**Kick-off: robotic glove for hand rehabilitation**

A mail-order home-care supplier wants a powered training glove for people whose hand is weak after a stroke. The glove opens and closes the hand, and a small table-top box drives it. Families pay for it themselves and compare prices online, so this is a cheap product, and a returned set wipes out the profit on several others. Plan for 20,000 sets a year.

**The hand**
- First version: right hand, size L, 180 to 195 mm long and 90 to 105 mm wide.
- Finger joints bend 70°, 90° and 50° from the knuckle outward; the thumb's two bend 50° and 60°.
- At each joint, 0.13 N m to close and 0.08 N m to open.
- The hand must hold a 0.1 kg exercise ball.
- A full stroke takes at most 6 s.
- A helper can leave any of the four fingers out of the exercise.

**Safety**
- At stop, on loss of power or when the lead is pulled, the glove lets go of the hand.
- Something other than software limits the force.
- Hands sweat, and the glove gets wiped down. Nothing on it may suffer from that or put current near the skin.

**Size and supply**
- Glove, with all that hangs on it, at most 250 g; whole set at most 600 g.
- Box within 150 x 90 x 60 mm, unplugged.
- At least 0.8 m between glove and box. They come apart without tools for storage.
- Power from an ordinary 5 V, 2 A USB supply through a USB-C lead.

**Use**
- Strength adjustable in steps, with the setting readable from 5 m.
- Three 20-minute sessions a day for a year, about 100,000 strokes.

Processes and suppliers are open.

# The design

**What a finger asks for**

The ball sets the first load. If one fingertip carries all of it, 1 N acts about 100 mm from the knuckle, which is 0.10 N m. The 0.13 N m asked for closing is therefore the harder figure. Opening needs force as well, because a spastic hand doesn't straighten by itself.

Tendons with motors are the obvious candidate. At a lever of 10 mm, 0.13 N m is 13 N in a closing cord, and each digit needs one cord to close and one to open. That means five geared drives, and cords that press on weak joints and chafe the cloth. For a cheap glove that gets damp, I prefer air. One pump serves all the digits and the glove carries no wires.

A plain bladder can push but can't pull. A bellows does both. Pressure lengthens it along the back of the finger, whose bones can't lengthen, so the finger curls. Suction closes the folds and straightens it.

**Sizing the bellows**

The bellows' axis lies 12 mm over the cloth, and the joint's centre about 10 mm under it, so the lever is 22 mm. With crests of 17.5 and necks of 8, the mean diameter is 12.75 and the area 128 mm². At 80 kPa that gives 10 N and 0.22 N m, before the folds and cloth take their share. At -55 kPa it gives 7 N and 0.15 N m.

A full curl of 210° asks for 3.67 rad x 22 = 81 mm of extra length. Each section has four folds in 8 mm, and its skin pulls taut at about 43 mm. A 90° joint on one section would need 8 + 35 = 43 mm, so sections must share. The three long fingers get seven sections at 15 mm pitch, or 11.5 mm of opening each. The little finger and thumb have room for five.

The bellows are soft TPU with a 0.5 mm wall. Blow moulding could make a digit's bellows in one, but our shop doesn't do it, so I mould them round collapsing cores. The core is only 7 mm across at the necks. A seven-section core would be 104 mm long, and would bend under the shot far more than one of 44 mm for three sections. So there are eight bellows of three sections and seven of one, joined in ten coupling blocks. Necks are bonded over nipples, which also prop them against suction.

Sixteen anchor blocks only hold a neck down. The empty neck is squeezed through a 4.5 mm throat, then an acetal sleeve goes inside. With the sleeve in, the neck can't buckle or get out again.

**Letting the back of the glove grow**

The strip under the blocks lies some 10.5 mm over the joints, so it must lengthen by nearly 39 mm in full curl. A plain web would waste the thrust. Between each pair of pads I leave a flat ring with bars of 0.8 x 1 mm, which pulls open. The strips are moulded in a harder TPU, in five kinds, and lapped round the blocks' feet. The ABS blocks snap into the pads with 0.8 mm barbs and are bonded. Root strips are 18 wide instead of 20, because the middle and ring fingers' strips run only 18.5 apart there.

The back and digit panels are die-cut stretch neoprene, 2 mm thick. The finger pockets are a softer knit, heat-set over a last.

**Leaving a finger out**

Solenoids for four fingers would add 0.8 A and need a hose for each finger. I put four hand-turned stopcocks on the wrist instead, fed by one moulded ABS manifold. At 16.3 mm pitch they take up 59 of the plate's 60 mm, so the thumb's tube and the supply hose leave at the rear. The handles are 23 long and would collide when turned across. Each has its front and rear wing at different heights, so one passes over the next with 0.3 mm to spare.

The plug is HDPE in an EPDM liner. The liner's 1.5 mm wall is squeezed into 1.2, which is 20%. A plain plug would keep hold of a finger that is shut off under pressure or suction. So a groove 1.2 wide runs down this one's side, and with the handle across it opens the finger's tube to the room, under the barrel. About 0.5 mm² stays free beside the squeezed liner. That passes some 0.1 l/s, and a finger holds about 20 ml, so it lets go in well under a second. The groove opens at 44° and the feed closes at 58°, so a handle left halfway doesn't hold the finger either.

The manifold's lid sees about 1,470 mm² x 0.08 = 117 N, so two posts tie its middle to the floor. The joint is an ultrasonic weld.

**A box that lets go**

Two bought three-port valves reverse one bought diaphragm pump (3 l/min, +90 and -55 kPa). With both valves off, the glove is open to the room and no pump flap lies in the way. Pressure and suction both vent, at stop or without power. A relief valve lifts at 80 kPa. The pump's own stall limits the suction.

The pump is 27 across and lies in foam beside the valves, under the board. Silicone hoses of 5 x 2.5 stretch over plain nozzles. Pump and valve leads have keyed plugs of three, two and four pins, so none can be swapped, and 50 mm of slack, so the top can be lifted off before unplugging.

The tub and rim are moulded ABS. The rim carries a digit 59 mm high, with walls between its lamps, and three touch keys sensed by springs through the face. The supply hose ends in an acetal bayonet that turns 60°.

**Putting it together**

Strips are bar-tacked while the cloth lies flat, then the pockets are overlocked on. Each digit's air chain is built from the root outward and leak-tested. The manifold and stopcocks go onto the cloth first, then the digits are snapped and bonded into their pads, and the tubes come last. In the box, the socket goes in through the tub's wall from outside, and pump, valves and hoses from above. Face and board go into the rim, and four screws from below close it. The box can be repaired; a burst bellows means a new glove, since its necks and the blocks' feet are bonded.

**Check against the brief**

The model still shows the design as described above; none of the changes called for below is in it yet.

- **Hand size:** to be tested on hands at both ends of the range.
- **Joint angles:** the long fingers and the thumb have the stroke. The little finger's five sections must open 16 mm each, and by my estimate its middle joint, if left to one section, stalls 3° short of 90°, so there it is missed. The bellows sized anew below must bring those last degrees too; to be tested.
- **Closing, 0.13 N m:** missed as the hand closes. I estimate 0.20 straight, 0.10 to 0.13 in a grasp, 0.10 in full curl, and only 0.05 there on the little finger or a long finger's middle joint left to one section. More pressure alone would close the gap, but press a straight finger much harder than it needs. Before release bellows, pump and relief valve must be sized anew for 0.13 N m in full curl, with at most slightly wider crests on the middle and ring fingers, which at 17.5 have only about 4 mm between them when straight. The lid and the torque on a straight finger are then to be checked at the new pressure, and the folds under the new pump's suction.
- **Opening, 0.08 N m:** about 0.14 by estimate; to be tested.
- **Ball:** 0.10 N m on one fingertip against 0.10 to 0.13 in a long finger's grasp. That leaves no sure margin, so several fingers should share the ball; to be tested.
- **Stroke in 6 s:** the bellows sweep 366 mm x 128 mm² = 47 ml. With some 55 ml of dead room, all filled to 80 kPa, that takes about 130 ml of free air, or 160 ml from full suction. The latter is 3.2 s at free flow and perhaps twice that as pressure builds, or 6.4 s, so by this estimate 6 s is missed. Opening must draw the same 160 ml out again, and its time is still to be worked out. The new pump must therefore also deliver more than 3 l/min, how much more to be worked out for the new bellows and pressure, which take more air. It must stay within the 4.5 W and 80 g left, and the 1.5 A fuse, good for 7.5 W in all, must be changed to suit it; to be tested.
- **Leaving out a finger:** met for all four.
- **Letting go:** met. The thumb and every finger whose stopcock is open vent through the box, and a finger that is shut off vents through the groove in its plug. The stop key works through the controller; pulling the lead doesn't depend on it.
- **Force limit:** met, by the relief valve and the pump's stall.
- **No current at the hand:** met; the glove has no wires.
- **Sweat and wiping:** there is no metal on the glove to rust; seams and bonds are to be tested.
- **Mass:** 220 g for the glove with its hose and 520 g for the set, both estimates to be weighed.
- **Box:** 130 x 80 x 50 mm, met.
- **Supply:** 5.5 W of the 10 W available, met.
- **Distance:** about 1 m of hose, met.
- **Parting without tools:** met, but the box must be held. The twist takes 0.10 N m, and 2.9 N on a 25 mm half-base resists only 0.07.
- **Strength steps:** the pump is to be pulsed for nine, but the controller works by time and senses no pressure, so nine distinct forces aren't shown yet. Once it is programmed, the pressure at each step must be measured, also with fingers left out, and the pulses set to suit.
- **Readable from 5 m:** at 1/200 of the distance 25 mm would do, and the digit has 59. The smoked lens passes only a fifth of the light; to be tested.
- **100,000 strokes:** to be tested. The folds strain hard, and this is the first thing to try on samples.
- **Cost:** not costed. Taking the cores out of 15 bellows may need a minute of hand work each, a quarter of an hour a set. At this price level that is the design's weakest point, and a supplier who blows TPU would remove it. Suppliers are open, so before release the bellows must be bought blown, with their folds apart and pressed together afterwards: blown closed, 8 mm of tube would have to stretch into 43 mm of skin. Samples must first show an even wall, and the force and life asked for.

design.py (build123d, millimetres) builds the pieces and their assembly, and ends with product, the parts list, where each made piece names the folder of its shop programs. Its other words: bodies: what moves as one, the first standing still; joins: how the copies of a body hold; joints: a tree, each at 0 in the pose drawn; stops: copies that meet at the end of a range; followers: pushed along until they touch; cables: drawn only; order: each copy with the way it comes from, and how far; show: about six seconds of the product at work; stands: false if it is held, hung or bolted down; slings: cloth or cord fast to two bodies; limbs: a latch, tab or flap that bends as part of its piece; yearly: how many are made in a year; spec: the ratings, loads, sizes and flows of such a product; drives: what moves each axis; tools: tool points with their payload. Part 1 of 3:

FILE: design.py
"""Pneumatic hand rehabilitation glove (right hand, size L) with its pump box."""

import math
from collections import defaultdict, namedtuple

from build123d import *


DRAFT, PIN_DRAFT = 1, 0.6
PLAY = 0.3  # between mouldings
CUT = Mode.SUBTRACT
ON_FLOOR = (Align.CENTER, Align.CENTER, Align.MIN)

# ---- Glove. Its frame: origin on the back of the cuff, y toward the fingertips, z out of the back of the hand.
HAND = Pos(0, 0, 34.3) * Rot(35, 0, 0)

# Actuators
FOLDS, FOLDED_L, CREST_D = 4, 8, 17.5  # a section of bellows between two blocks, closed up; taut at 43
NECK_D, NECK_L, SKIN, CREASE_R = 8, 2.8, 0.5, 0.25  # necks and valleys; the radius inside each fold
SEAT_D, NIPPLE_BORE = 8.8, 5  # a neck is bonded over a nipple, in a ring groove that holds the adhesive
THROAT_W = 4.5  # an empty neck is pressed through it into an anchor block; with its sleeve in, it can't come back
SLEEVE_D, SLEEVE_L = NECK_D - 2 * SKIN + 0.2, 7.2  # it props that neck against the suction, and squeezes it into the block
SLEEVE_LIP = (8.5, 0.5)  # diameter and thickness; the lip drops into the first fold, and stops it at the block
AXIS_Z = 12
BLOCK_W, BLOCK_L, BLOCK_H, BLOCK_EDGE = 13, 7, 20, 2.5
LID_SEAM, LID_PANEL = (14.5, 1.2, 0.8), (5.6, 0.25)
TENON_W, CATCH, CATCH_H = 9.4, 0.8, 1.4  # a block's foot, with a barb on each side
FOOT_WINDOW = (6, 3.4)
TIP_L, TIP_TOP_L, TIP_POCKET = 13, 7.5, 2.2  # the depth of the pocket in each side
ROOT_W, ROOT_L, ROOT_H, ROOT_WALL, ROOT_WEB = 16, 16, 20, 1.2, 2.4
COLLAR_D, COLLAR_L = 8.5, 1.5
PITCH, FOLD_PITCH = FOLDED_L + BLOCK_L, (FOLDED_L + 2 * CREASE_R) / FOLDS
STRIP_W, STRIP_T = 20, 1  # TPU of 95 Shore A. One bar tack crosses the flange on each side of a pad, so the cloth is free to stretch from tack to tack
LINK_BAR, LINK_SLOT, LINK_TIE = 0.8, 1.2, 2.5
PAD_W, PAD_H, PAD_RIM = 14, 3.2, 1.5
LAP, STRIP_END = BLOCK_L / 2 + PAD_RIM, 3
ROOT_STRIP_W, ROOT_FLANGE = 18, 4

CLOTH_T, POCKET_T, STRAP_T, TAPE_T = 2, 1.5, 1.5, 1  # back and digits: four-way stretch grade, 3 N a cm of width at 50%; the pockets are a softer knit
FINGER_W, THUMB_W = 22, 25
FINGER_END_L, THUMB_END_L = 29.5, 26
GRAIN, SLIT = 15, 0.4  # heading of the back on its roll; its webs are slit that way down to the knuckles
POCKET_DEPTH, THUMB_DEPTH, POCKET_SETBACK, POCKET_HEM, HEM_R = 18, 20, 5, 6, 0.3  # the hem is turned in under the panel
FOLD_R, THUMB_FOLD, THUMB_ROLL = 10, 12, 40  # where the back turns down to the thumb: radius, distance from its centre line in plan, angle
THUMB_SEAM, LITTLE_SEAM, CUFF = 26.5, 22, -51  # along those digits
SEAM = [(42, 70.5), (22, 77.5), (-4, 80)]  # between the black wrap and the blue back
THREAD = (0.5, 0.3)  # width and height; stitches are drawn only where they lie open
ZIGZAG_AT, ZIGZAG_W, ZIGZAG_PITCH, ZIGZAGS = (-19.5, 79.6), 3.5, 4.8, 4
TIP_STITCHES, TIP_STITCH_L, TIP_STITCH_R = 9, 2.4, 9
OVERLOCK_PITCH, OVERLOCK_BITE, OVERLOCK_DEPTH, CUFF_HEM = 2.5, 0.9, 4.4, 4  # the seam of panel and pocket, which stretches with them; the cuff's zigzag
WRAP_EDGE, WRAP_HEADING, WRAP_RUN, HEEL_R = (66, 42), 35, (-50, 17), 7  # where the wrap turns round the heel of the hand
TONGUE_ROOT = (10, -5)  # the wrap runs on under the manifold; the corner beside its heel, in the manifold's frame
PALM_DEPTH = 39
INNER_FLAP = [(6, -8, 3), (33, 15, 10)]
OUTER_FLAP = [(14, 2, 12), (64, 40, 16), (34, 82, 10)]
THUMB_FLARE = [(8, 0), (8, 8), (2.8, 12, 8)]  # the web's part on the thumb
INDEX_FLARE = (8.5, 3, 14)  # reach of the web on the index finger, its height there, and its radius
STRAP_W, STRAP_AT, STRAP_SEWN, STRAP_L = 16, (-6, 76), 12, 60
TAPE_W, TAPE_L, FLAP_TAPE_AT, STRAP_TAPE_Y = 14, 28, (12, 28), 36

# root: rear of the root block. creases: the sections that lie over the wearer's joints. web: on its right, beyond the knuckle.
# Blocks are counted from the root block, 0. couplings: where two bellows meet. laps: where two strips do. seam: where two panels do.
Digit = namedtuple("Digit", "root heading roll sections creases couplings laps seam web")
DIGITS = {
    "index": Digit((8, 64.5, 0), 7.5, 0, 7, (2, 5, 7), (3, 6), (1, 3, 6), 4, 28),
    "middle": Digit((28.5, 57, 0), 12.5, 0, 7, (2, 5, 7), (3, 6), (1, 3, 6), 4, 27),
    "ring": Digit((44, 44, 0), 19.5, 0, 7, (2, 5, 7), (3, 6), (1, 3, 6), 4, 3),
    "little": Digit((66.5, 35.5, 0), 20.5, 0, 5, (2, 4, 5), (3, 4), (1, 3, 4), 3, 0),
    "thumb": Digit((-29.5, 50, -THUMB_FOLD * math.tan(math.radians(THUMB_ROLL))), -13, -THUMB_ROLL, 5, (3, 5), (3, 4), (1, 4), 2, 0),
}
FINGERS = ("index", "middle", "ring", "little")
LONG_FINGERS = FINGERS[:3]

# Tubes and barbs
TUBE_D, TUBE_BORE = 6, 3.5  # it kinks under a radius of 8.5
HOSE_D, HOSE_BORE = 5, 2.5  # inside the box; it grips plain nozzles, and under suction kinks below a radius of 6.5
HOSE_MOUTH = 3  # its ends are stretched over the nozzles, and drawn a few tenths into them
BARB_D, BARB_L, BARB_RISE, AIRWAY_D, INLET_D = 4.1, 7, 0.3, 2, 2.2  # for tube of 3 to 3.5 bore
TUBE_SWELL = 0.5  # over a barb
THUMB_LOOP = [(-53, -2, -1), (-54, -19, 0), (-48.5, -36, 2), (-34, -43.5, 4), (-21.5, -37, 7)]
TETHER_AT, TETHER_HEADING, TETHER_ROLL = (-42, 20, -2), 13, 32
TETHER_D, TETHER_BORE, TETHER_L, TETHER_RIB, TETHER_TAIL, TAIL_W, TAIL_T = 9, TUBE_D - 0.1, 9, 0.8, (21, -6), 2.4, 1.6

# Wrist plate and valves. Their frame: origin under the middle of the plate's front edge.
WRIST = Pos(23, 8.5, 0) * Rot(0, 0, -28)
PLATE_W, PLATE_L, PLATE_T, PLATE_R, PLATE_FRONT_R = 60, 33, 2, 9, 2.5
BEAD_INSET, BEAD_W, BEAD_H = 1.6, 1.3, 0.4
MANIFOLD_H, MANIFOLD_INSET, MANIFOLD_WALL, MANIFOLD_FRONT = 12, 0.5, 2, 3
GRIP_RIBS, GRIP_RIB_D, GRIP_RIB_PITCH, GRIP_RIB_Y = 7, 1.2, 2.8, -4  # on each side of the manifold, from the front
POST_D, POST_X = 3, 9  # they tie the plate to the floor against the pressure
DIRECTOR_W, DIRECTOR_H = 0.7, 0.4  # energy director of 60 degrees on rim and posts, drawn before it melts
SEWING_X, SEWING_L, SEWING_T = (-27, 16), 9, 1.5  # the manifold's sewing flange, under the valves
STITCH_HOLE, STITCH_PITCH, STITCH_HOLES = 1.6, 4, 10
PORT_Z, VALVE_PITCH, VALVE_Y = 8.5, 16.3, 6
BARREL_D, BARREL_BORE, BARREL_Z, LEDGE_H = 9.8, 7, (3.6, 14), 1.6
SPIGOT_D, VALVE_KEY = 4.2, (7, 5, 1.2)  # the rectangular key clocks a valve in the manifold and takes the hand's load
PLUG_D, PLUG_CATCH = 4.6, 0.2
PLUG_VENT = (1.2, 1.55)  # the groove in its side: width, and distance of its floor from the axis
# A liner of 50 Shore A seals plug and ports. It is squeezed by 20% (7 to 31 with all three mouldings at their limits), and fills 82% of its room.
# It presses with 0.8 MPa, ten times the air's, which puts 2.5 MPa into the barrel; the plug turns in silicone grease with 0.02 N m.
LINER_WALL, LINER_H, LINER_TIGHT, LINER_PORT = 1.5, 5.4, 0.1, 2.4
LINER_GROOVE, LINER_KEY = (1.8, 0.75), (1.6, 0.45)  # width and depth: two keys in the barrel keep its ports in line
PLUG_TIP_Z, BAND_Z, PLUG_CORE = 2.2, 5.6, (2, 6.3)  # its tip, where it begins to seal, and the hollow that lets its bead give
STOP_W, STOP_H = 2, 2  # two lugs, for 0.3 N m
HANDLE_L, HANDLE_W, HANDLE_BLEND, HUB_D, HUB_BORE, HUB_Z = 23, 3.6, 4, 9, 4, (12.5, 19.3)
WING_Z, WING_T = (14.3, 16.8), 2.2  # the rear wing passes over its neighbour's front wing, so that all four can be shut
VALVE_TURN = 90  # the port is covered from 58 degrees on, and the finger vented from 44

# ---- Pump box. Its frame: origin on the table under its middle, keys at -x, air port at +x, lead at +y.
BOX = Pos(-200, 60, 0) * Rot(0, 0, -47)
BOX_L, BOX_W, BOX_H, BOX_R = 130, 80, 50, 22
RIM_W, RIM_Z, RIM_OVERHANG = 4, 44.5, 2.5
DECK_Z, LIP_T, LIP_H = 46.3, 1.2, 2.5
TUB_Z, TUB_DRAFT, TUB_EDGE_R, WALL, RIB = 2.5, 2, 3.5, 2.4, 1.2
LENS_T, FACE_T, FACE_INSET, DIFFUSER_T = 0.8, 1.4, RIM_W + 0.35, 1.2
GATE_EDGE = BOX_W / 2 - RIM_W - PLAY - 0.4  # the diffuser leaves room for its gate's stub
DIGIT_X, DIGIT_W, DIGIT_H, BAR_W, LONG_BAR, SHORT_BAR = 1.3, 33, 56, 3.4, 28, 23
KEY_X, KEY_PITCH, KEY_D, KEY_SLOT = -46, 19.5, 8.4, 1.5
LAMP_AT, LAMP_D = (47.5, 18.5), 4.4
WELL_W, KEY_WELL_D = 4.6, 10.2
SPRING_D, SPRING_WIRE, SPRING_COILS, SPRING_FREE = 9, 0.4, 4, 7.1  # the face presses it down by 0.8
SPRING_TAIL, SPRING_TAIL_R, EYE_D = 3, 0.8, 1.2  # its tail, the bend into it, and its plated hole in the board
BOARD_Z, BOARD_T, BOARD_X, BOARD_W, BOARD_END_W = 38.4, 1.6, (-55, 54), 69, 51
BOARD_SCREWS = [(-36, 10), (-36, -10), (28, 29), (28, -29)]
CASE_SCREWS = [(-33, 27), (-33, -27), (41.5, 27), (41.5, -27)]  # the rim goes on one way only
SCREW_D, SCREW_L, PILOT_D, BOSS_D = 2.9, 9.5, 2.3, 6  # ST2.9
BOARD_SCREW_D, BOARD_SCREW_L, BOARD_PILOT_D, BOARD_BOSS_D = 2.2, 6.5, 1.75, 4.8  # ST2.2
PILLAR_D, PILLAR_BORE, PILLAR_Z = 8.6, 6, 36
FEET, FOOT_D, FOOT_H = (102, 40), 10, 3  # clear of the screws
VENTS, VENT_AT, VENT_PITCH, VENT_W, VENT_L = 5, (-44, 0), 4, 1.6, 20
USB_Z, USB_WINDOW, USB_MOUTH_Y = BOARD_Z - 1.6, (14, 8.4), 35  # USB Type-C, with room for the plug's grip
USB_SHELL, USB_GRIP, LEAD_D = (8.25, 2.4, 6.65), (12, 6.4, 22, 11), 3.4
USB_SOCKET, USB_MOUTH, USB_TONGUE = (8.94, 3.2, 6.8), (8.34, 2.56, 6.2), (6.69, 0.7, 4.45)  # USB Type-C
USB_A_SHELL, USB_A_SLOT, USB_A_GRIP = (12, 4.5, 12), (11.3, 1.95), (16, 8, 19, 9)
LEAD_END = Pos(-12, 140, USB_A_GRIP[1] / 2) * Rot(0, 0, 25) * Rot(90, 0, 0)
LEAD_ARCH = [((-112, 185, 14), (0.45, 0.9, -0.2)), ((-66, 228, 2), (1, 0.1, 0)), ((-35, 200, 2), (0.25, -1, 0))]
AIR_Z, SOCKET_FLANGE, SOCKET_D, SOCKET_FLAT = 26, (14, 1.2), 12, 5
SOCKET_BORE, SOCKET_DEPTH = 6.5, 14.4
CLIP_T, CLIP_B, CLIP_LUG, CLIP_HOLE, CLIP_GAP, GROOVE_D, GROOVE_W = 1, 1.8, 3.3, 1.7, 3.3, 11.5, 1.1  # DIN 471 12 x 1
LUG_W, LUG_REACH, LUG_Z, TWIST = 2, 4.4, (6.2, 8.2), 60  # bayonet
DETENT_W, DETENT_H, LUG_LIFT = 1, 0.25, 0.5  # the lugs ride over a ridge against a rubber ring, with 0.1 N m
GRIP_D, GRIP_L, GRIP_Z, NOSE_D = 11, 11, 1.3, 6.3  # that ring lies under the grip
O_RING_CORD, O_RING_Z, O_RING_GROOVE = 1.5, 11.5, (4.15, 2)  # 4 x 1.5; root diameter and width of its groove
HOSE_DOWN = ((10, -78, 3.6), (-0.3, -1, 0))
SLACK_AT, SLACK_R, SLACK_TURNS, SLACK_RISE = (-72, -86, 3.4), 38, 3, 6.3

PUMP_AT, PUMP_D, PUMP_L, MOTOR_D, MOTOR_L = (4, -17.5, 21.7), 27, 30, 24.4, 31
NOZZLE_OFFSET, PUMP_NOZZLE_D, NOZZLE_D, NOZZLE_L = 5.5, 3.8, 3.4, 6
FOAM_T, FOAM_L, FOAM_SQUEEZE, CRADLE_X = 2, 27, 0.6, (11, 29)
FOAM_PAD = (20, 8, 6)  # squeezed by a quarter under the board, it keeps the pump down in its cradle
COIL, SOLENOID_HEAD_L, SOLENOID_X, SOLENOID_Y = (20, 13, 15), 10, -6, (3, 19.7)
VALVE_ROOM, PLUNGER = (6, 8.5), (4, 2.5)  # diameter and length, inside a solenoid valve
FITTING_HUB, LINK_HOSE_L, RELIEF_D, RELIEF_L = 6, 14.5, 8, 9
RELIEF_SLEEVE_D, CONTACT_GRIP = 6, 0.04
HEADERS = [(44, -13, 3), (30, 12, 2), (30, 21, 4)]  # x, y and pins: pump, valve A, valve B; no two can be swapped
HEADER, PLUG_OUT, PIN_PITCH, WIRE_D = (1.9, 4.5, 6), 2, 2, 1.2  # JST PH; each pin adds a pitch to the length


# ---- Places
def spot(place, x=0, y=0, z=0):
    return (place * Pos(x, y, z)).position


def way(place, x=0, y=0, z=0):
    return (spot(place, x, y, z) - place.position).normalized()


def plan(name):
    """A digit's centre line on the plane of the back."""
    digit = DIGITS[name]
    return Pos(*digit.root[:2]) * Rot(0, 0, -digit.heading)


def seat(name, along=0):
    """The cloth under a digit's actuator."""
    return plan(name) * Pos(0, along, DIGITS[name].root[2]) * Rot(0, DIGITS[name].roll, 0)


def xy(place, x, y):
    return tuple(spot(place, x, y))[:2]


def crease(section):
    return ROOT_L + PITCH * (section - 1) + FOLDED_L / 2


def knuckle(name):
    return crease(DIGITS[name].creases[0])


def link_length(name, link):
    creases = DIGITS[name].creases
    return PITCH * (creases[link + 1] - creases[link])


def block_y(k):
    return crease(k) + PITCH / 2


def seam_y(name):
    return block_y(DIGITS[name].seam)


def beside(name, x, y):
    """In the back panel's frame: where the line that runs x to the right of a finger's centre line reaches y."""
    line = BACK.inverse() * plan(name) * Pos(x, 0)
    run = way(line, y=1)
    return line.position.X + run.X * (y - line.position.Y) / run.Y


def knuckle_y(name):
    return spot(BACK.inverse() * plan(name), y=knuckle(name)).Y


def slit(left, right):
    """Between two fingers, in the back panel's frame: x, and y at its root and at the web."""
    root, web = knuckle_y(right), knuckle_y(left) + DIGITS[left].web
    return sum(beside(name, 0, (root + web) / 2) for name in (left, right)) / 2, root, web


def tangent(radius, angle):
    return radius * math.tan(math.radians(angle / 2))


FORWARD, BACKWARD = Rot(-90, 0, 0), Rot(90, 0, 0)  # turn z to +y and to -y
BACK = Rot(0, 0, -GRAIN)
TETHER = Pos(*TETHER_AT) * Rot(0, 0, -TETHER_HEADING) * Rot(0, TETHER_ROLL, 0)
VALVES = {name: WRIST * Pos(VALVE_PITCH * (k - 1.5), VALVE_Y) for k, name in enumerate(FINGERS)}
REAR_PORTS = [Pos(side * VALVE_PITCH, MANIFOLD_INSET - PLATE_L, PORT_Z) * BACKWARD for side in (-1, 1)]  # thumb, supply
ROOT_PORT = Pos(0, -COLLAR_L, AXIS_Z) * BACKWARD
VALVE_PORT = Pos(0, BARREL_D / 2 + 0.1, PORT_Z) * FORWARD
TUB_L, TUB_W = BOX_L - 2 * RIM_OVERHANG, BOX_W - 2 * RIM_OVERHANG
FLOOR_Z = TUB_Z + WALL
KEYS = [(KEY_X, KEY_PITCH * k) for k in (1, 0, -1)]  # mode, power, strength
COIL_R = (SPRING_D - SPRING_WIRE) / 2
EYES = [(x - COIL_R, y + SPRING_TAIL_R) for x, y in KEYS]
BARS = [(DIGIT_X, DIGIT_H / 2 * k, 0) for k in (1, 0, -1)] + [(DIGIT_X + DIGIT_W / 2 * i, DIGIT_H / 4 * k, 90) for i in (-1, 1) for k in (1, -1)]
AIR_PORT = Pos(TUB_L / 2 - (RIM_Z - AIR_Z) * math.tan(math.radians(TUB_DRAFT)), 0, AIR_Z) * Rot(0, 90 + TUB_DRAFT, 0)  # on the wall, z outward
CONNECTOR = AIR_PORT * Pos(0, 0, SOCKET_FLANGE[1])
GROOVE_Z = -WALL - 0.15
SOCKET_END = SOCKET_FLANGE[1] - SOCKET_DEPTH - 1.5
PUMP = Pos(*PUMP_AT) * Rot(0, -90, 0)  # origin between motor and head, z toward the nozzles, x up
PUMP_PORTS = [PUMP * Pos(side * NOZZLE_OFFSET, 0, PUMP_L) for side in (1, -1)]  # outlet, inlet
SOLENOIDS = [Pos(SOLENOID_X, y, FLOOR_Z + COIL[2] / 2) for y in SOLENOID_Y]  # A, B
COMMON_PORT = Pos(VALVE_ROOM[1] / 2, 0, COIL[1] / 2 - 1)  # A's is open to the room, B's leads to the glove
SHUT_PORT = Pos(SOLENOID_HEAD_L, 0, 0) * Rot(0, 90, 0)  # normally closed: both lead to the cross on the pump's outlet
OPEN_PORT = Pos(-COIL[0], 0, 0) * Rot(0, -90, 0)  # normally open: both lead to the tee on the pump's inlet
CROSS = SOLENOIDS[0] * Pos(SOLENOID_HEAD_L + LINK_HOSE_L + FITTING_HUB / 2)
TEE = SOLENOIDS[0] * Pos(-COIL[0] - LINK_HOSE_L - FITTING_HUB / 2) * Rot(0, 180, 0)
CROSS_PORTS = [turn * Pos(0, 0, FITTING_HUB / 2) for turn in (Rot(0, -90, 0), FORWARD, Rot(0, 0, 0), Rot(0, 90, 0))]  # valve A, valve B, pump, relief
TEE_PORTS = [*CROSS_PORTS[:2], BACKWARD * Pos(0, 0, FITTING_HUB / 2)]  # valve A, valve B, pump
SOCKETS = [Pos(x, y, BOARD_Z) * Rot(180, 0, 0) for x, y, _ in HEADERS]
USB = Pos(0, USB_MOUTH_Y, USB_Z) * BACKWARD  # z into the box
USB_PLUG = USB * Pos(0, 0, -0.5)


# ---- Shapes that several pieces share
def outline(points):
    """A polygon from (x, y) or (x, y, radius)."""
    with BuildSketch(mode=Mode.PRIVATE) as shape:
        with BuildLine():
            Polyline(*[p[:2] for p in points], close=True)
        make_face()
        for x, y, radius in (p for p in points if len(p) > 2 and p[2]):
            fillet(shape.vertices().sort_by_distance((x, y, 0))[0], radius)
    face = shape.face()
    return face if face.normal_at().Z > 0 else -face


def mirrored(half):
    """Points of the right half, from the bottom up, with their images on the left."""
    return half + [(-p[0], *p[1:]) for p in reversed(half)]


def turned(profile):
    """A solid of revolution about z from (radius, z)."""
    return Solid.revolve(Plane.XZ * outline(profile), 360, Axis.Z)


def barb(d=BARB_D):
    """A hose tail that stands on z = 0; its root sinks into what carries it."""
    r = d / 2
    return turned([(0, -1), (r, -1), (r, 3), (r + BARB_RISE, 3), (r + BARB_RISE, 3.5), (r - 0.05, BARB_L), (0, BARB_L)])


def rod(place, d, start, end):
    return place * Pos(0, 0, start) * Solid.make_cylinder(d / 2, end - start)


def core_pin(place, d, start, end):
    """A bore that is d across at start and widens toward end."""
    grow = abs(end - start) * math.tan(math.radians(PIN_DRAFT))
    return place * turned([(0, start), (d / 2, start), (d / 2 + grow, end), (0, end)])


def bow(start, heading, end, arrival):
    """Two arcs from one point and direction to the next."""
    run, turn = end - start, 2 * (1 - heading.dot(arrival))
    ahead = run.dot(heading + arrival)
    handle = run.dot(run) / (ahead + math.sqrt(ahead**2 + turn * run.dot(run)))
    middle = (start + end + (heading - arrival) * handle) / 2
    return [Edge.make_tangent_arc(start, heading, middle), Edge.make_tangent_arc(end, -arrival, middle)]


def tube(start, end, through=(), d=TUBE_D, bore=TUBE_BORE, stub=BARB_L):
    """A tube from one barb to another, through points or (point, direction) pairs."""
    stations = [(spot(start, z=stub), way(start, z=1)), *[(Vector(p[0]), Vector(p[1]).normalized()) if len(p) == 2 else (Vector(p), None) for p in through], (spot(end, z=stub), way(end, z=-1))]
    fixed = [k for k, (_, direction) in enumerate(stations) if direction is not None]
    with BuildPart() as part:
        with BuildLine() as path:
            Line(start.position, stations[0][0])
            for a, b in zip(fixed, fixed[1:]):
                points, ways = [p for p, _ in stations[a : b + 1]], (stations[a][1], stations[b][1])
                if len(points) > 2:
                    Spline(*points, tangents=ways)
                elif all(w.get_angle(points[1] - points[0]) < 0.01 for w in ways):
                    Line(*points)
                else:
                    add(bow(points[0], ways[0], points[1], ways[1]))
            Line(stations[-1][0], end.position)
        with BuildSketch(Plane(start)):
            Circle(d / 2)
            Circle(bore / 2, mode=CUT)
        sweep(path=path.wire())
        if d == TUBE_D:  # stretched over the barbs
            swell = turned([(d / 2 - 0.3, 0.5), (d / 2 + TUBE_SWELL + 0.2, BARB_L / 2, 4), (d / 2 - 0.3, BARB_L - 0.2)])
            add([port * swell for port in (start, end)])
            add([rod(port, BARB_D - 0.1, -1, BARB_L) for port in (start, end)], mode=CUT)
        else:
            add([rod(port, HOSE_MOUTH, -1, NOZZLE_L - 0.5) for port in (start, end)], mode=CUT)
    return part.part


# ---- Cloth. A flap hangs on the edge from a to b of an outline that runs anticlockwise. It turns down by moves, each a length or (outer radius, angle), and ends in a flat tail of (out, along, radius).
Flap = namedtuple("Flap", "a b moves tail")


def cloth(points, flaps=(), thick=CLOTH_T):
    """A cut panel whose face lies on z = 0."""
    with BuildPart() as part:
        extrude(outline(points), amount=-thick)
        for a, b, moves, tail in flaps:
            edge = Vector(b[:2]) - Vector(a[:2])
            here = Location(Plane(a[:2], x_dir=(edge.Y, -edge.X, 0), z_dir=(0, 0, 1)))
            for move in moves:
                section = here * Pos(0, edge.length / 2, -thick / 2) * Rot(0, 90, 0) * Face.make_rect(thick, edge.length)
                if isinstance(move, tuple):
                    radius, angle = move
                    revolve(section, Axis(spot(here, z=-radius), edge), angle)
                    here = here * Pos(0, 0, -radius) * Rot(0, angle, 0) * Pos(0, 0, radius)
                else:
                    extrude(section, amount=move)
                    here = here * Pos(move, 0, 0)
            extrude(here * outline([(0, 0), *tail, (0, edge.length)]), amount=-thick)
    return part.part


THUMB_EDGE = THUMB_FOLD + tangent(FOLD_R, THUMB_ROLL)  # where the flat of the back ends, in plan
THUMB_SLOPE = THUMB_FOLD / math.cos(math.radians(THUMB_ROLL)) - tangent(FOLD_R, THUMB_ROLL)  # from the fold down to the thumb's centre line
WRAP_SIDE = Pos(*WRAP_EDGE) * Rot(0, 0, -WRAP_HEADING)
OUTER_DEPTH = PALM_DEPTH + TAPE_T + CLOTH_T


def back_panel():
    """Outline and flap of the blue back, from the wrap's seam over the knuckles to the webs; y lies along the grain."""

    def on(place, x, y, *radius):
        return (*xy(BACK.inverse() * place, x, y), *radius)

    half, (reach, height, radius) = FINGER_W / 2, INDEX_FLARE
    points = [on(WRAP_SIDE, 0, WRAP_RUN[1]), on(plan("little"), half, LITTLE_SEAM, 1)]
    for k, name in reversed(list(enumerate(FINGERS))):
        points += [on(plan(name), side * half, seam_y(name)) for side in (1, -1)]
        if k:
            x, root, web = slit(FINGERS[k - 1], name)
            right, left = beside(name, -half, web), beside(FINGERS[k - 1], half, web)
            points += [(right, web, 0.7 * (right - x)), (x + SLIT / 2, web), (x + SLIT / 2, root), (x - SLIT / 2, root), (x - SLIT / 2, web), (left, web, 0.7 * (x - left))]
    flare_y = knuckle("index") + height
    points += [on(plan("index"), -half, flare_y + reach / 2, radius), on(plan("index"), -half - reach, flare_y)]
    points += [on(plan("thumb"), THUMB_EDGE + THUMB_FLARE[0][0], seam_y("thumb") + u) for u in (THUMB_FLARE[1][1], 0)]
    thumb = [on(plan("thumb"), THUMB_EDGE, u) for u in (seam_y("thumb"), THUMB_SEAM)]
    thumb_w = THUMB_SLOPE + THUMB_W / 2
    flap = Flap(*thumb, [(FOLD_R, THUMB_ROLL)], [(thumb_w, 0), (thumb_w, math.dist(*thumb), 3)])
    return [*points, *thumb, *[on(Location(), *p) for p in reversed(SEAM)]], [flap]


def wrist_wrap():
    """Outline and flaps of the black wrap; a tongue pads the manifold, and its two ends overlap under the palm."""
    heel = [xy(WRAP_SIDE, 0, u) for u in WRAP_RUN]
    thumb = [xy(plan("thumb"), THUMB_EDGE, u) for u in (THUMB_SEAM, CUFF)]
    right, rear, left = PLATE_W / 2 - MANIFOLD_INSET, MANIFOLD_INSET - PLATE_L, spot(WRIST.inverse(), *thumb[1]).X
    tongue = [(*xy(WRIST, x, y), r) for x, y, r in ((left, rear, 3), (right, rear, PLATE_R), (right, TONGUE_ROOT[1], 3), (*TONGUE_ROOT, 1))]
    roll = math.radians(THUMB_ROLL)
    ball_r = (OUTER_DEPTH + DIGITS["thumb"].root[2] - ROOT_STRIP_W / 2 * math.sin(roll)) / (1 + math.cos(roll))
    flaps = [
        Flap(*heel, [(HEEL_R, 90), CLOTH_T, (PALM_DEPTH - HEEL_R - CLOTH_T, 90)], INNER_FLAP),
        Flap(*thumb, [(FOLD_R, THUMB_ROLL), THUMB_SLOPE + ROOT_STRIP_W / 2, (ball_r, 180 - THUMB_ROLL)], OUTER_FLAP),
    ]
    return [*heel, *SEAM, *thumb, *tongue], flaps


def palm_strap():
    """Sewn under the thumb's web, led round it and hooked onto the wrap"""
    points = mirrored([(STRAP_W / 2, -STRAP_SEWN, 1), (STRAP_W / 2, 0)])
    radius = (OUTER_DEPTH + TAPE_T + STRAP_T - CLOTH_T) / 2
    return points, [Flap(points[1], points[2], [(radius, 180)], [(STRAP_L, 0, 7), (STRAP_L, STRAP_W, 7)])]


def thumb_panel():
    """Over both of the thumb's joints; it carries on the back's fold and web."""
    fold_l = crease(DIGITS["thumb"].sections) - seam_y("thumb")
    length, radius = fold_l + THUMB_END_L, THUMB_SLOPE - 0.1
    points = [(THUMB_SLOPE, 0), (THUMB_SLOPE, fold_l), (THUMB_W / 2, fold_l + 2), (THUMB_W / 2, length, radius), (-THUMB_W / 2, length, radius), (-THUMB_W / 2, 0)]
    return points, [Flap(*points[:2], [(FOLD_R, THUMB_ROLL)], [*THUMB_FLARE, (1, fold_l)])]


def finger_panel(name):
    """Over a finger's middle and end joints; the three long fingers' are alike."""
    length = crease(DIGITS[name].sections) + FINGER_END_L - seam_y(name)
    return mirrored([(FINGER_W / 2, 0), (FINGER_W / 2, length, FINGER_W / 2 - 0.1)])


POCKETS = {  # width, depth, length
    "finger": (FINGER_W, POCKET_DEPTH, link_length("index", 1) + FINGER_END_L - POCKET_SETBACK),
    "little": (FINGER_W, POCKET_DEPTH, link_length("little", 1) + FINGER_END_L - POCKET_SETBACK),
    "thumb": (THUMB_W, THUMB_DEPTH, link_length("thumb", 0) + THUMB_END_L - POCKET_SETBACK),
}


def make_back_panel():
    return cloth(*back_panel())


def make_wrist_wrap():
    return cloth(*wrist_wrap())


def make_palm_strap():
    return cloth(*palm_strap(), STRAP_T)


def make_thumb_panel():
    return cloth(*thumb_panel())


def make_finger_panel(name):
    return cloth(finger_panel(name))


def fingertip(side, start, end):
    """The shape of a fingertip, pad up: its right side runs straight from y = start to end, and then round to the left."""
    with BuildPart() as part:
        extrude(Pos(0, start) * (Plane.XZ * outline(mirrored(side))), amount=start - end)
        revolve(Pos(0, end) * (Plane.XZ * outline([(0, side[0][1]), *side, (0, side[-1][1])])), Axis((0, end, 0), (0, 0, 1)), 180)
    return part.part


def pocket_room(name, past=1):
    """The finger's room, and under it the opening inside the hem."""
    width, depth, length = POCKETS[name]
    hem_r, r = width / 2 - POCKET_HEM, width / 2 - POCKET_T
    return fingertip([(hem_r, -past), (hem_r, POCKET_T, POCKET_T + HEM_R), (r, POCKET_T, HEM_R), (r, depth - POCKET_T, r - 0.1)], -past, length - width / 2)


def make_pocket(name):
    """Takes a digit's last two links"""
    width, depth, length = POCKETS[name]
    r = width / 2
    with BuildPart() as part:
        add(fingertip([(r, 0, POCKET_T + HEM_R), (r, depth, r - 0.1)], 0, length - r))
        add(pocket_room(name), mode=CUT)
    return part.part


def make_zigzag():
    """The stitches over the seam between wrap and back."""
    wide, high = THREAD
    step = ZIGZAG_PITCH / 2
    with BuildPart() as part:
        with BuildSketch():
            for k in range(2 * ZIGZAGS):
                with Locations((step * (k + 0.5), 0)):
                    SlotCenterToCenter(math.hypot(step, ZIGZAG_W) - wide / 4, wide, rotation=(-1) ** k * math.degrees(math.atan2(ZIGZAG_W, step)))
        extrude(amount=high)
    return part.part


def make_tip_stitches():
    """The row that leaves the strip's flange and runs round a fingertip, through panel and hem."""
    (wide, high), through = THREAD, CLOTH_T + POCKET_T
    with BuildPart() as part:
        with BuildSketch(Plane.XZ):
            with Locations((TIP_STITCH_R, -through - high / 2)):
                Rectangle(1.5 * wide, high)
        revolve(axis=Axis.Z, revolution_arc=180)
        with Locations((0, 0, -through)):
            with PolarLocations(TIP_STITCH_R, TIP_STITCHES, 90 / TIP_STITCHES, 180):
                Box(wide, TIP_STITCH_L, through + high, align=ON_FLOOR)
                Box(wide, TIP_STITCH_L - 2 * high, through, align=ON_FLOOR, mode=CUT)
    return part.part


def overlock_loop():
    """One loop round a panel's edge, which lies along y at x = 0."""
    wide, high = THREAD
    section = outline([(0, 0), (0, -OVERLOCK_DEPTH), (high, -OVERLOCK_DEPTH), (high, high), (-OVERLOCK_BITE, high), (-OVERLOCK_BITE, 0)])
    return Solid.extrude(Plane.XZ.offset(wide / 2) * section, (0, wide, 0))


def overlock_chain():
    """The section of the thread that links the loops, on the pocket's side."""
    wide, high = THREAD
    return Plane.XZ * Pos(high / 2, wide / 2 - OVERLOCK_DEPTH) * Face.make_rect(high, wide)


def make_side_overlock():
    """Along a digit's edge, for the length of one block and section."""
    with BuildPart() as part:
        extrude(overlock_chain(), amount=(PITCH - OVERLOCK_PITCH + THREAD[0]) / 2, both=True)
        with GridLocations(0, OVERLOCK_PITCH, 1, round(PITCH / OVERLOCK_PITCH)):
            add(overlock_loop())
    return part.part


def make_tip_overlock():
    """Round a fingertip."""
    r = FINGER_W / 2
    loops = round(math.pi * r / OVERLOCK_PITCH)
    with BuildPart() as part:
        revolve(Pos(r - 0.05) * overlock_chain(), Axis.Z, 180)
        with PolarLocations(r, loops, 90 / loops, 180):
            add(overlock_loop())
    return part.part


def make_hook_tape():
    with BuildPart() as part:
        Box(TAPE_W, TAPE_L, TAPE_T, align=ON_FLOOR)
    return part.part


# ---- Actuators
def bellows_body(sections, inset=0, past=0):
    """What the skin of a bellows encloses: its outside, or with an inset of SKIN its room. The first fold begins at z = 0."""
    neck_r = NECK_D / 2 - inset
    valley, valley_r = NECK_D / 2 + CREASE_R, CREASE_R + inset
    crest, crest_r = CREST_D / 2 - SKIN - CREASE_R, CREASE_R + SKIN - inset
    flank = math.atan2(FOLD_PITCH / 2, crest - valley) - math.asin((valley_r + crest_r) / math.hypot(FOLD_PITCH / 2, crest - valley))
    start, end = -NECK_L - past, sections * PITCH - BLOCK_L + NECK_L + past

    def foot(z, side):
        return valley - valley_r * math.sin(flank), z + side * valley_r * math.cos(flank)

    def shoulder(z, side):
        return crest + crest_r * math.sin(flank), z + side * crest_r * math.cos(flank)

    with BuildPart(mode=Mode.PRIVATE) as body:
        with BuildSketch(Plane.XZ):
            with BuildLine():
                here = Polyline((neck_r, end), (0, end), (0, start), (neck_r, start)) @ 1
                for section in range(sections):
                    z = section * PITCH - CREASE_R
                    Line(here, (neck_r, z))
                    RadiusArc((neck_r, z), foot(z, 1), valley_r)
                    for fold in range(1, FOLDS + 1):
                        middle = z + FOLD_PITCH / 2
                        Line(foot(z, 1), shoulder(middle, -1))
                        ThreePointArc(shoulder(middle, -1), (crest + crest_r, middle), shoulder(middle, 1))
                        z += FOLD_PITCH
                        Line(shoulder(middle, 1), foot(z, -1))
                        if fold < FOLDS:
                            ThreePointArc(foot(z, -1), (neck_r, z), foot(z, 1))
                    RadiusArc(foot(z, -1), here := (neck_r, z), valley_r)
                Line(here, (neck_r, end))
            make_face()
        revolve(axis=Axis.Z)
    return body.part


def make_bellows(sections):
    """One bellows along z, with a plain neck for each block."""
    with BuildPart() as part:
        add(bellows_body(sections))
        add(bellows_body(sections, SKIN, past=1), mode=CUT)
    return part.part


def sleeve_bore():
    return core_pin(Location(), NIPPLE_BORE, -SLEEVE_L, SLEEVE_LIP[1])


def make_neck_sleeve():
    """Pushed along the bellows on a mandrel, into the neck inside an anchor block."""
    r, (lip_d, lip_t) = SLEEVE_D / 2, SLEEVE_LIP
    lean = SLEEVE_L * math.tan(math.radians(PIN_DRAFT))
    with BuildPart() as part:
        add(turned([(0, -SLEEVE_L), (r - 0.45, -SLEEVE_L), (r - lean, 0.7 - SLEEVE_L), (r, 0), (lip_d / 2, 0, 0.2), (lip_d / 2, lip_t, 0.2), (0, lip_t)]))
        add(sleeve_bore(), mode=CUT)
    return part.part


TENON = [(TENON_W / 2 - 0.2, 0), (TENON_W / 2 + CATCH, CATCH_H - 0.4), (TENON_W / 2 + CATCH, CATCH_H), (TENON_W / 2, CATCH_H)]


def block_section(lid=True):
    """With lid: grooved on each side where lid and seat meet, and with a sunk panel on top."""
    half, (seam_z, seam_w, seam_depth), (panel_w, panel_depth) = BLOCK_W / 2, LID_SEAM, LID_PANEL
    seam = [(half, seam_z - seam_w / 2), (half - seam_depth, seam_z - seam_w / 2), (half - seam_depth, seam_z + seam_w / 2), (half, seam_z + seam_w / 2)] if lid else []
    panel = [(panel_w / 2, BLOCK_H), (panel_w / 2 - panel_depth, BLOCK_H - panel_depth)] if lid else []
    return Plane.XZ * outline(mirrored([*TENON, (TENON_W / 2, PAD_H), (half, PAD_H), *seam, (half, BLOCK_H - BLOCK_EDGE, 1.5), (half - BLOCK_EDGE, BLOCK_H, 1.5), *panel]))


def foot_window(depth):
    """The core that hollows a block's foot from y = 0 on."""
    return Solid.extrude_taper(Plane.XZ.rotated((0, 0, 180)) * Pos(0, 1.6 + FOOT_WINDOW[1] / 2) * outline(mirrored([(FOOT_WINDOW[0] / 2, side * FOOT_WINDOW[1] / 2, 0.8) for side in (-1, 1)])), (0, depth, 0), DRAFT)


def neck_seat(depth):
    """Along z: the ring groove for a bellows' neck round a nipple with a lead-in, and the nipple's bore."""
    nipple_r, floor = NECK_D / 2 - SKIN, NECK_L + 0.1
    groove = turned([(nipple_r - 0.3, 0), (SEAT_D / 2, 0), (SEAT_D / 2 - 0.1, floor), (nipple_r, floor), (nipple_r - 0.02, 0.6)])
    return [groove, core_pin(Location(), NIPPLE_BORE - 2 * depth * math.tan(math.radians(PIN_DRAFT)), depth, 0)]


def make_anchor_block():
    """A saddle that clips over a bellows' neck; it carries no air."""
    with BuildPart() as part:
        with BuildSketch(Plane.XZ):
            add(Plane.XZ.to_local_coords(block_section()))
            Rectangle(THROAT_W, 2 * AXIS_Z, mode=CUT)
            with Locations((0, AXIS_Z)):
                Circle(NECK_D / 2, mode=CUT)
        extrude(amount=BLOCK_L / 2, taper=DRAFT)
        mirror(about=Plane.XZ)
    return part.part


def make_coupling_block():
    """Joins two bellows, and pins two strips together with its foot."""
    with BuildPart() as part:
        extrude(block_section(), amount=BLOCK_L / 2, taper=DRAFT)
        with Locations(Pos(0, -BLOCK_L / 2, AXIS_Z) * FORWARD):
            add(neck_seat(BLOCK_L / 2), mode=CUT)
        with Locations((0, -BLOCK_L / 2)):
            add(foot_window(BLOCK_L / 2), mode=CUT)
        mirror(about=Plane.XZ)
    return part.part


def nose(inset=0):
    """The plane of the tip block's sloping nose."""
    return Plane((0, TIP_L - inset, PAD_H), x_dir=(1, 0, 0), z_dir=(0, BLOCK_H - PAD_H, TIP_L - TIP_TOP_L))


def tip_block_room():
    with BuildPart() as room:
        with Locations(Pos(0, 0, AXIS_Z) * FORWARD):
            add(neck_seat(TIP_L))
        add(foot_window(TIP_L - 2))
        split(bisect_by=nose(2), keep=Keep.BOTTOM)
    return room.part


def tip_pockets(past=0):
    """In the tip block's right and left side, between the neck's seat and the nose."""
    rear, low, high = NECK_L + ROOT_WALL, PAD_H + ROOT_WALL, BLOCK_H - BLOCK_EDGE - ROOT_WALL
    front = [(TIP_L - ROOT_WALL - (TIP_L - TIP_TOP_L) * (z - PAD_H) / (BLOCK_H - PAD_H), z, 0.8) for z in (low, high)]
    floor = Plane.YZ.offset(BLOCK_W / 2 - TIP_POCKET) * outline([(rear, low, 0.8), *front, (rear, high, 0.8)])
    pocket = Solid.extrude_taper(floor, (TIP_POCKET + past, 0, 0), -DRAFT)
    return [pocket, pocket.mirror(Plane.YZ)]


def make_tip_block():
    with BuildPart() as part:
        extrude(-block_section(lid=False), amount=TIP_L, taper=PIN_DRAFT)
        split(bisect_by=nose(), keep=Keep.BOTTOM)
        add([tip_block_room(), *tip_pockets()], mode=CUT)
    return part.part


ROOT_FRONT = Pos(0, ROOT_L, AXIS_Z) * BACKWARD


def root_block_pins(past=0):
    """The air's way through a root block: the seat of the neck with its chamber, and the bore of the barb."""
    return [ROOT_FRONT * room for room in neck_seat(ROOT_L - 2)], core_pin(ROOT_PORT, AIRWAY_D, -COLLAR_L - 2, BARB_L + past)


def make_root_block():
    """A square frame with a braced pocket in each side, round the chamber that the tube feeds."""
    middle_z, pocket_l = (PAD_H + ROOT_H) / 2, ROOT_L - NECK_L - 2 * ROOT_WALL
    with BuildPart() as part:
        with BuildSketch(Plane.YZ):
            with Locations((ROOT_L / 2, middle_z)):
                RectangleRounded(ROOT_L, ROOT_H - PAD_H, 1.2)
        extrude(amount=ROOT_W / 2, taper=DRAFT / 2)
        with BuildSketch(Plane.YZ):
            with Locations((ROOT_L / 2, 0)):
                Rectangle(TIP_L, PAD_H + 1, align=(Align.CENTER, Align.MIN))
        extrude(amount=TENON_W / 2, taper=DRAFT / 2)
        extrude(Pos(0, ROOT_L / 2) * (Plane.XZ * outline([(TENON_W / 2, 0.1), *TENON[1:]])), amount=TIP_L / 2 - 0.1, both=True)
        with BuildSketch(Plane.YZ.offset(ROOT_W / 2)) as pockets:
            with Locations((ROOT_WALL + pocket_l / 2, middle_z)):
                Rectangle(pocket_l, ROOT_H - PAD_H - 2 * ROOT_WALL)
                Rectangle(2 * ROOT_H, RIB, rotation=math.degrees(math.atan2(ROOT_H - PAD_H - 2 * ROOT_WALL, -pocket_l)), mode=CUT)
            fillet(pockets.vertices(), 0.8)
        extrude(amount=(ROOT_WEB - ROOT_W) / 2, taper=DRAFT, mode=CUT)
        mirror(about=Plane.YZ)
        add(rod(ROOT_FRONT, NIPPLE_BORE + 2 * ROOT_WALL, ROOT_WALL, ROOT_L - ROOT_WALL / 2))
        add(rod(ROOT_PORT, COLLAR_D, -COLLAR_L - 0.5, 0))
        add(ROOT_PORT * barb())
        chamber, airway = root_block_pins()
        add([*chamber, airway], mode=CUT)
    return part.part


# start, end: of its web. pads: middle and length of each foot that it holds. eye: where it lies under the next strip, round that one's first foot.
Strip = namedtuple("Strip", "width start end pads eye lapped")
TIP_Y = BLOCK_L / 2 + FOLDED_L + TIP_L / 2
STRIP_NAMES = {1: "Single strip", 2: "Double strip", 3: "Triple strip"}
STRIPS = {
    "Root strip": Strip(ROOT_STRIP_W, -ROOT_FLANGE, block_y(1) + LAP, [(ROOT_L / 2, TIP_L)], block_y(1), False),
    **{name: Strip(STRIP_W, LAP + 0.1, PITCH * pads + LAP, [(PITCH * k, BLOCK_L) for k in range(pads)], PITCH * pads, True) for pads, name in STRIP_NAMES.items()},
    "Tip strip": Strip(STRIP_W, LAP + 0.1, TIP_Y + TIP_L / 2 + STRIP_END, [(0, BLOCK_L), (TIP_Y, TIP_L)], None, True),
}


def strip_sockets(name):
    """A window for each foot, and under it a wider room for its barbs"""
    strip = STRIPS[name]
    with BuildPart() as sockets:
        for y, length in strip.pads:
            with Locations((0, y)):
                Box(TENON_W + 2 * CATCH + 0.2, length + 0.1, CATCH_H, align=ON_FLOOR)
                Box(TENON_W, length + 0.1, PAD_H, align=ON_FLOOR)
        if strip.eye:
            with Locations((0, strip.eye)):
                Box(TENON_W + 2 * CATCH + 0.2, BLOCK_L + 0.1, STRIP_T, align=ON_FLOOR)
    return sockets.part


def strip_links(name):
    """The middles of a strip's links, one under each section of bellows."""
    strip = STRIPS[name]
    feet = strip.pads[1:] + ([(strip.eye, BLOCK_L)] if strip.eye else [])
    return [y - length / 2 - FOLDED_L / 2 for y, length in feet]


def make_strip(name):
    """The mount under a bellows. Its links space the pads, and stretch with the cloth as the wearer's finger bends."""
    width, start, end, pads, _, lapped = STRIPS[name]
    links, ring_l = strip_links(name), LINK_SLOT + 2 * LINK_BAR
    with BuildPart() as part:
        with BuildSketch():
            add(outline(mirrored([(width / 2, start, 0 if lapped else 2), (width / 2, end, 2)])))
            with Locations(*[(0, y) for y in links]):
                Rectangle(width, FOLDED_L - 2 * PAD_RIM, mode=CUT)
                SlotOverall(width, ring_l)
            with Locations((0, (start + end) / 2)):
                Rectangle(LINK_TIE, end - start)
            with Locations(*[(0, y) for y in links]):
                SlotOverall(width - 2 * LINK_BAR, LINK_SLOT, mode=CUT)
        extrude(amount=STRIP_T)
        if lapped:
            with BuildSketch(Plane.XY.offset(STRIP_T)):
                RectangleRounded(width, 2 * LAP, 1)
                Rectangle(LINK_TIE, links[0] - LINK_SLOT / 2, align=(Align.CENTER, Align.MIN))
            extrude(amount=STRIP_T)
        with BuildSketch(Plane.XY.offset(STRIP_T)):
            for y, length in pads:
                with Locations((0, y)):
                    RectangleRounded(PAD_W, length + 2 * PAD_RIM, 1.2)
        extrude(amount=PAD_H - STRIP_T, taper=5)
        add(strip_sockets(name), mode=CUT)
    return part.part


# ---- Wrist plate, valves and tubes
def plate_outline(inset, front_inset=None):
    front = inset if front_inset is None else front_inset
    return outline(mirrored([(PLATE_W / 2 - inset, inset - PLATE_L, PLATE_R - inset), (PLATE_W / 2 - inset, -front, max(PLATE_FRONT_R - inset, 0.6))]))


def manifold_room():
    return Solid.extrude_taper(-(Pos(0, 0, MANIFOLD_H) * plate_outline(MANIFOLD_INSET + MANIFOLD_WALL, MANIFOLD_INSET + MANIFOLD_FRONT)), (0, 0, MANIFOLD_WALL - MANIFOLD_H), DRAFT)


def valve_key(play=0, past=0):
    """The rectangular key of a valve body with the spigot behind it; y = 0 is the manifold's front."""
    wide, high, deep = VALVE_KEY
    r, end = (SPIGOT_D + play) / 2, -MANIFOLD_FRONT - 10 * play
    key = Pos(-(wide + play) / 2, -deep, PORT_Z - (high + play) / 2) * Solid.make_box(wide + play, deep + past, high + play)
    return key + Pos(0, 0, PORT_Z) * FORWARD * turned([(0, end), (r - 0.3, end), (r, end + 0.3), (r, -deep), (0, -deep)])

def manifold_pins(past=0):
    """The seats of the four valves in front, and the two bores behind."""
    front = [Pos(VALVE_PITCH * (k - 1.5), -MANIFOLD_INSET) * valve_key(0.06, past) for k in range(len(FINGERS))]
    return front, [core_pin(port, d, -MANIFOLD_WALL - 0.3, BARB_L + past) for port, d in zip(REAR_PORTS, (AIRWAY_D, INLET_D))]


def sewing_flange():
    section = outline([(-2, 0), (SEWING_L, 0), (SEWING_L, SEWING_T - 0.2), (-2, SEWING_T)])
    return Solid.extrude(Plane.YZ.offset(SEWING_X[0]) * section, (SEWING_X[1] - SEWING_X[0], 0, 0))


def stitch_holes():
    first = (sum(SEWING_X) - STITCH_PITCH * (STITCH_HOLES - 1)) / 2
    return [rod(Pos(first + STITCH_PITCH * k, SEWING_L - 3), STITCH_HOLE, 0, SEWING_T) & sewing_flange() for k in range(STITCH_HOLES)]


def make_manifold():
    """One room that feeds all five digits."""
    with BuildPart() as part:
        waist = Pos(0, 0, PORT_Z) * plate_outline(MANIFOLD_INSET)
        extrude(waist, amount=MANIFOLD_H - PORT_Z, taper=DRAFT)
        extrude(-waist, amount=PORT_Z, taper=DRAFT)
        with Locations(*[(side * (PLATE_W / 2 - MANIFOLD_INSET - 0.15), GRIP_RIB_Y - GRIP_RIB_PITCH * k) for side in (-1, 1) for k in range(GRIP_RIBS)]):
            add(turned([(0, 0), (GRIP_RIB_D / 2 - 0.15, 0), (GRIP_RIB_D / 2, PORT_Z), (GRIP_RIB_D / 2 - 0.06, MANIFOLD_H), (0, MANIFOLD_H)]))
        add([port * barb() for port in REAR_PORTS])
        add(sewing_flange())
        add(stitch_holes(), mode=CUT)
        for side, mode in ((-1, Mode.ADD), (1, CUT)):
            extrude(Pos(0, 0, MANIFOLD_H) * plate_outline(MANIFOLD_INSET + (MANIFOLD_WALL + side * DIRECTOR_W) / 2), amount=DIRECTOR_H, taper=-30 * side, mode=mode)
        add(manifold_room(), mode=CUT)
        with Locations(*[(side * POST_X, -PLATE_L / 2, MANIFOLD_WALL) for side in (-1, 1)]):
            Cone(POST_D / 2 + 0.1, POST_D / 2 - 0.1, MANIFOLD_H - MANIFOLD_WALL, align=ON_FLOOR)
            with Locations((0, 0, MANIFOLD_H - MANIFOLD_WALL)):
                Cone(DIRECTOR_W, DIRECTOR_W - DIRECTOR_H, DIRECTOR_H, align=ON_FLOOR)
        for pins in manifold_pins():
            add(pins, mode=CUT)
    return part.part


def make_wrist_plate():
    """The manifold's lid; a tongue locates it for welding, and the horn bears just inside its bead."""
    tongue = MANIFOLD_INSET + MANIFOLD_WALL + PLAY
    with BuildPart() as part:
        extrude(plate_outline(0), amount=PLATE_T)
        fillet(part.edges().group_by(Axis.Z)[-1], 0.8)
        for z, height, inset, front, width in ((PLATE_T, BEAD_H, BEAD_INSET, 0, BEAD_W), (0, -1, tongue, MANIFOLD_FRONT - MANIFOLD_WALL, RIB)):
            with BuildSketch(Plane.XY.offset(z)):
                add(plate_outline(inset, inset + front))
                add(plate_outline(inset + width, inset + width + front), mode=CUT)
            extrude(amount=height)
    return part.part


SHOULDER_Y = -VALVE_Y - MANIFOLD_INSET


def valve_pins(past=0):
    axis = Pos(0, 0, PORT_Z) * FORWARD
    return core_pin(axis, AIRWAY_D, 0, VALVE_PORT.position.Y + BARB_L + past), core_pin(axis, AIRWAY_D, 0, SHOULDER_Y - MANIFOLD_FRONT - past)


def tapered_r(d, z):
    """Plug and barrel share one taper; d is the diameter at the port."""
    return d / 2 + (z - PORT_Z) * math.tan(math.radians(PIN_DRAFT))


BEAD_R = tapered_r(PLUG_D, BARREL_Z[0])
MOUTH_Z = BARREL_Z[1] - STOP_H - 0.2


def plug_seat():
    """The barrel's bore: a lead-in at the top, two keys, and at the bottom a ledge that carries the liner and catches the plug's bead."""
    (low, high), (key_w, key_depth) = BARREL_Z, LINER_KEY
    ledge_r, floor, top_r = BEAD_R - PLUG_CATCH, low + LEDGE_H, tapered_r(BARREL_BORE, high)
    with BuildPart() as room:
        add(turned([
            (0, low), (ledge_r, low), (ledge_r, low + LEDGE_H / 2), (BEAD_R + 0.15, floor), (tapered_r(BARREL_BORE, floor), floor),
            (top_r, high - 0.3), (top_r + 0.3, high), (0, high),
        ]))
        with BuildSketch(Plane.XY.offset(floor)):
            with PolarLocations(BARREL_BORE / 2, 2):
                Rectangle(2 * key_depth, key_w)
        extrude(amount=LINER_H, taper=PIN_DRAFT, mode=CUT)
    return room.part


def hub_bore():
    floor, top = HUB_Z
    return turned([(0, floor), (PLUG_CORE[0] / 2, floor), (HUB_BORE / 2, top), (0, top)])


def plug_hollow():
    d, top = PLUG_CORE
    return drafted(d, PLUG_TIP_Z, top, 1.5 * DRAFT)


def plug_vent():
    """A groove from the ports' height down to the tip. Shut, it faces the finger's port and opens it to the room under the barrel."""
    wide, floor = PLUG_VENT
    return Solid.extrude_taper(Pos(-floor - 0.5, 0, PLUG_TIP_Z) * Face.make_rect(1, wide), (0, 0, PORT_Z - PLUG_TIP_Z), DRAFT / 2)


def make_valve_body():
    low, high = BARREL_Z
    with BuildPart() as part:
        add(turned([(0, low), (BARREL_D / 2 - 0.1, low), (BARREL_D / 2, PORT_Z), (BARREL_D / 2 - 0.1, high), (0, high)]))
        add(Pos(0, SHOULDER_Y) * valve_key(past=-SHOULDER_Y))
        add(VALVE_PORT * barb())
        add([plug_seat(), *valve_pins()], mode=CUT)
        with PolarLocations(0, 2):  # the quarters in which the plug's lugs run
            with Locations((-STOP_W / 2, -STOP_W / 2, MOUTH_Z)):
                Box(BARREL_D, BARREL_D, BARREL_D, align=Align.MIN, mode=CUT)
    return part.part


def liner_core(past=0):
    return rod(Location(), BARREL_BORE + LINER_TIGHT - 2 * LINER_WALL, -LINER_H / 2 - past, LINER_H / 2 + past)


def make_valve_liner():
    """As moulded, about the middle of its ports; it goes in either way up."""
    outer_r, (groove_w, groove_depth) = (BARREL_BORE + LINER_TIGHT) / 2, LINER_GROOVE
    with BuildPart() as part:
        Cylinder(outer_r, LINER_H)
        add(liner_core(), mode=CUT)
        chamfer(part.edges().filter_by(GeomType.CIRCLE), 0.3)
        with PolarLocations(outer_r, 2):
            Box(2 * groove_depth, groove_w, LINER_H, mode=CUT)
        add(rod(FORWARD, LINER_PORT, -BARREL_BORE, BARREL_BORE), mode=CUT)
    return part.part


def make_valve_plug():
    """Plug and handle in one. It seals in the liner; its collar runs in the barrel and shuts the liner in, and its bead snaps under the ledge."""
    low, high = BARREL_Z
    neck_r, collar_z = BEAD_R - PLUG_CATCH - PLAY / 2, high - STOP_H
    with BuildPart() as part:
        add(turned([
            (0, PLUG_TIP_Z), (BEAD_R - 0.5, PLUG_TIP_Z), (BEAD_R, low - 0.5), (BEAD_R, low - 0.15), (neck_r, low - 0.1), (neck_r, BAND_Z - 0.7),
            *[(tapered_r(PLUG_D, z), z) for z in (BAND_Z, collar_z)], *[(tapered_r(BARREL_BORE - PLAY, z), z) for z in (collar_z, high)],
            (HUB_D / 2, high), (HUB_D / 2, WING_Z[1]), (HUB_D / 2 - 0.1, HUB_Z[1], 0.7), (0, HUB_Z[1]),
        ]))
        for side, z in zip((1, -1), WING_Z):
            with BuildSketch(Plane.XY.offset(z)) as wing:
                Circle(HUB_D / 2 - 0.2)
                with Locations((0, side * HANDLE_L / 4)):
                    SlotOverall(HANDLE_L / 2, HANDLE_W, rotation=90)
                fillet([v for v in wing.vertices() if 1 < abs(v.Y) < HUB_D / 2], HANDLE_BLEND)
            extrude(amount=WING_T, taper=3 * DRAFT)
        with Locations((0, 0, collar_z)):
            Box(STOP_W, HUB_D - 0.25, STOP_H, align=ON_FLOOR)
        add([hub_bore(), plug_hollow(), plug_vent(), *valve_pins()], mode=CUT)
    return part.part


def make_tether():
    """A ribbed sleeve on the thumb's tube, whose tail keeps it off the wrap."""
    r, half = TETHER_D / 2, TETHER_L / 2
    rib = [(r + TETHER_RIB, half, 0.5), (r + TETHER_RIB, half - 3, 0.5), (r, half - 3)]
    with BuildPart() as part:
        add(FORWARD * turned([(0, -half), *[(p[0], -p[1], *p[2:]) for p in rib], *reversed(rib), (0, half)]))
        with BuildSketch():
            run = Vector(TETHER_TAIL) - Vector(r - 1, half - 1.5)
            with Locations(Vector(TETHER_TAIL) - run / 2):
                SlotCenterToCenter(run.length, TAIL_W, rotation=math.degrees(math.atan2(run.Y, run.X)))
        extrude(amount=TAIL_T / 2, both=True)
        add(rod(FORWARD, TETHER_BORE, -TETHER_L, TETHER_L), mode=CUT)
    return part.part


def make_finger_tube(name):
    return tube(VALVES[name] * VALVE_PORT, seat(name) * ROOT_PORT)


def make_thumb_tube():
    sleeve = [(spot(TETHER, y=side * TETHER_L / 2), way(TETHER, y=-1)) for side in (1, -1)]
    return tube(seat("thumb") * ROOT_PORT, WRIST * REAR_PORTS[0], [*sleeve, *THUMB_LOOP])


def make_supply_hose():
    coil = [Pos(*SLACK_AT) * Rot(0, 0, -angle) * Pos(0, -SLACK_R, SLACK_RISE * angle / 360) for angle in range(0, 360 * SLACK_TURNS + 91, 90)]
    run = [HOSE_DOWN, *[(place.position, way(place, x=-math.tau * SLACK_R, z=SLACK_RISE)) for place in coil]]
    return tube(HAND * WRIST * REAR_PORTS[1], BOX * CONNECTOR * Pos(0, 0, GRIP_Z + GRIP_L), run)


# ---- Air socket and hose connector: z points out of the box
def socket_pins(past=0):
    """The connector's bore with the two ways in for its lugs, and the bore of the nozzle."""
    mouth, r = SOCKET_FLANGE[1], SOCKET_BORE / 2
    floor, lugs = mouth - SOCKET_DEPTH, mouth - LUG_Z[1]
    with BuildPart() as bore:
        add(turned([(0, floor), (r - 0.05, floor), (r, lugs - 1), (r + 0.3, lugs), (r + 0.35, mouth - LUG_Z[0]), (r + 0.42, mouth), (0, mouth)]))
        with BuildSketch(Plane.XY.offset(mouth)):
            Rectangle(2 * LUG_REACH + 0.6, LUG_W + 0.6, rotation=90 + TWIST / 2)
        extrude(amount=-LUG_Z[0], taper=DRAFT / 2)
    return bore.part, core_pin(Location(), AIRWAY_D, floor, SOCKET_END - NOZZLE_L - past)
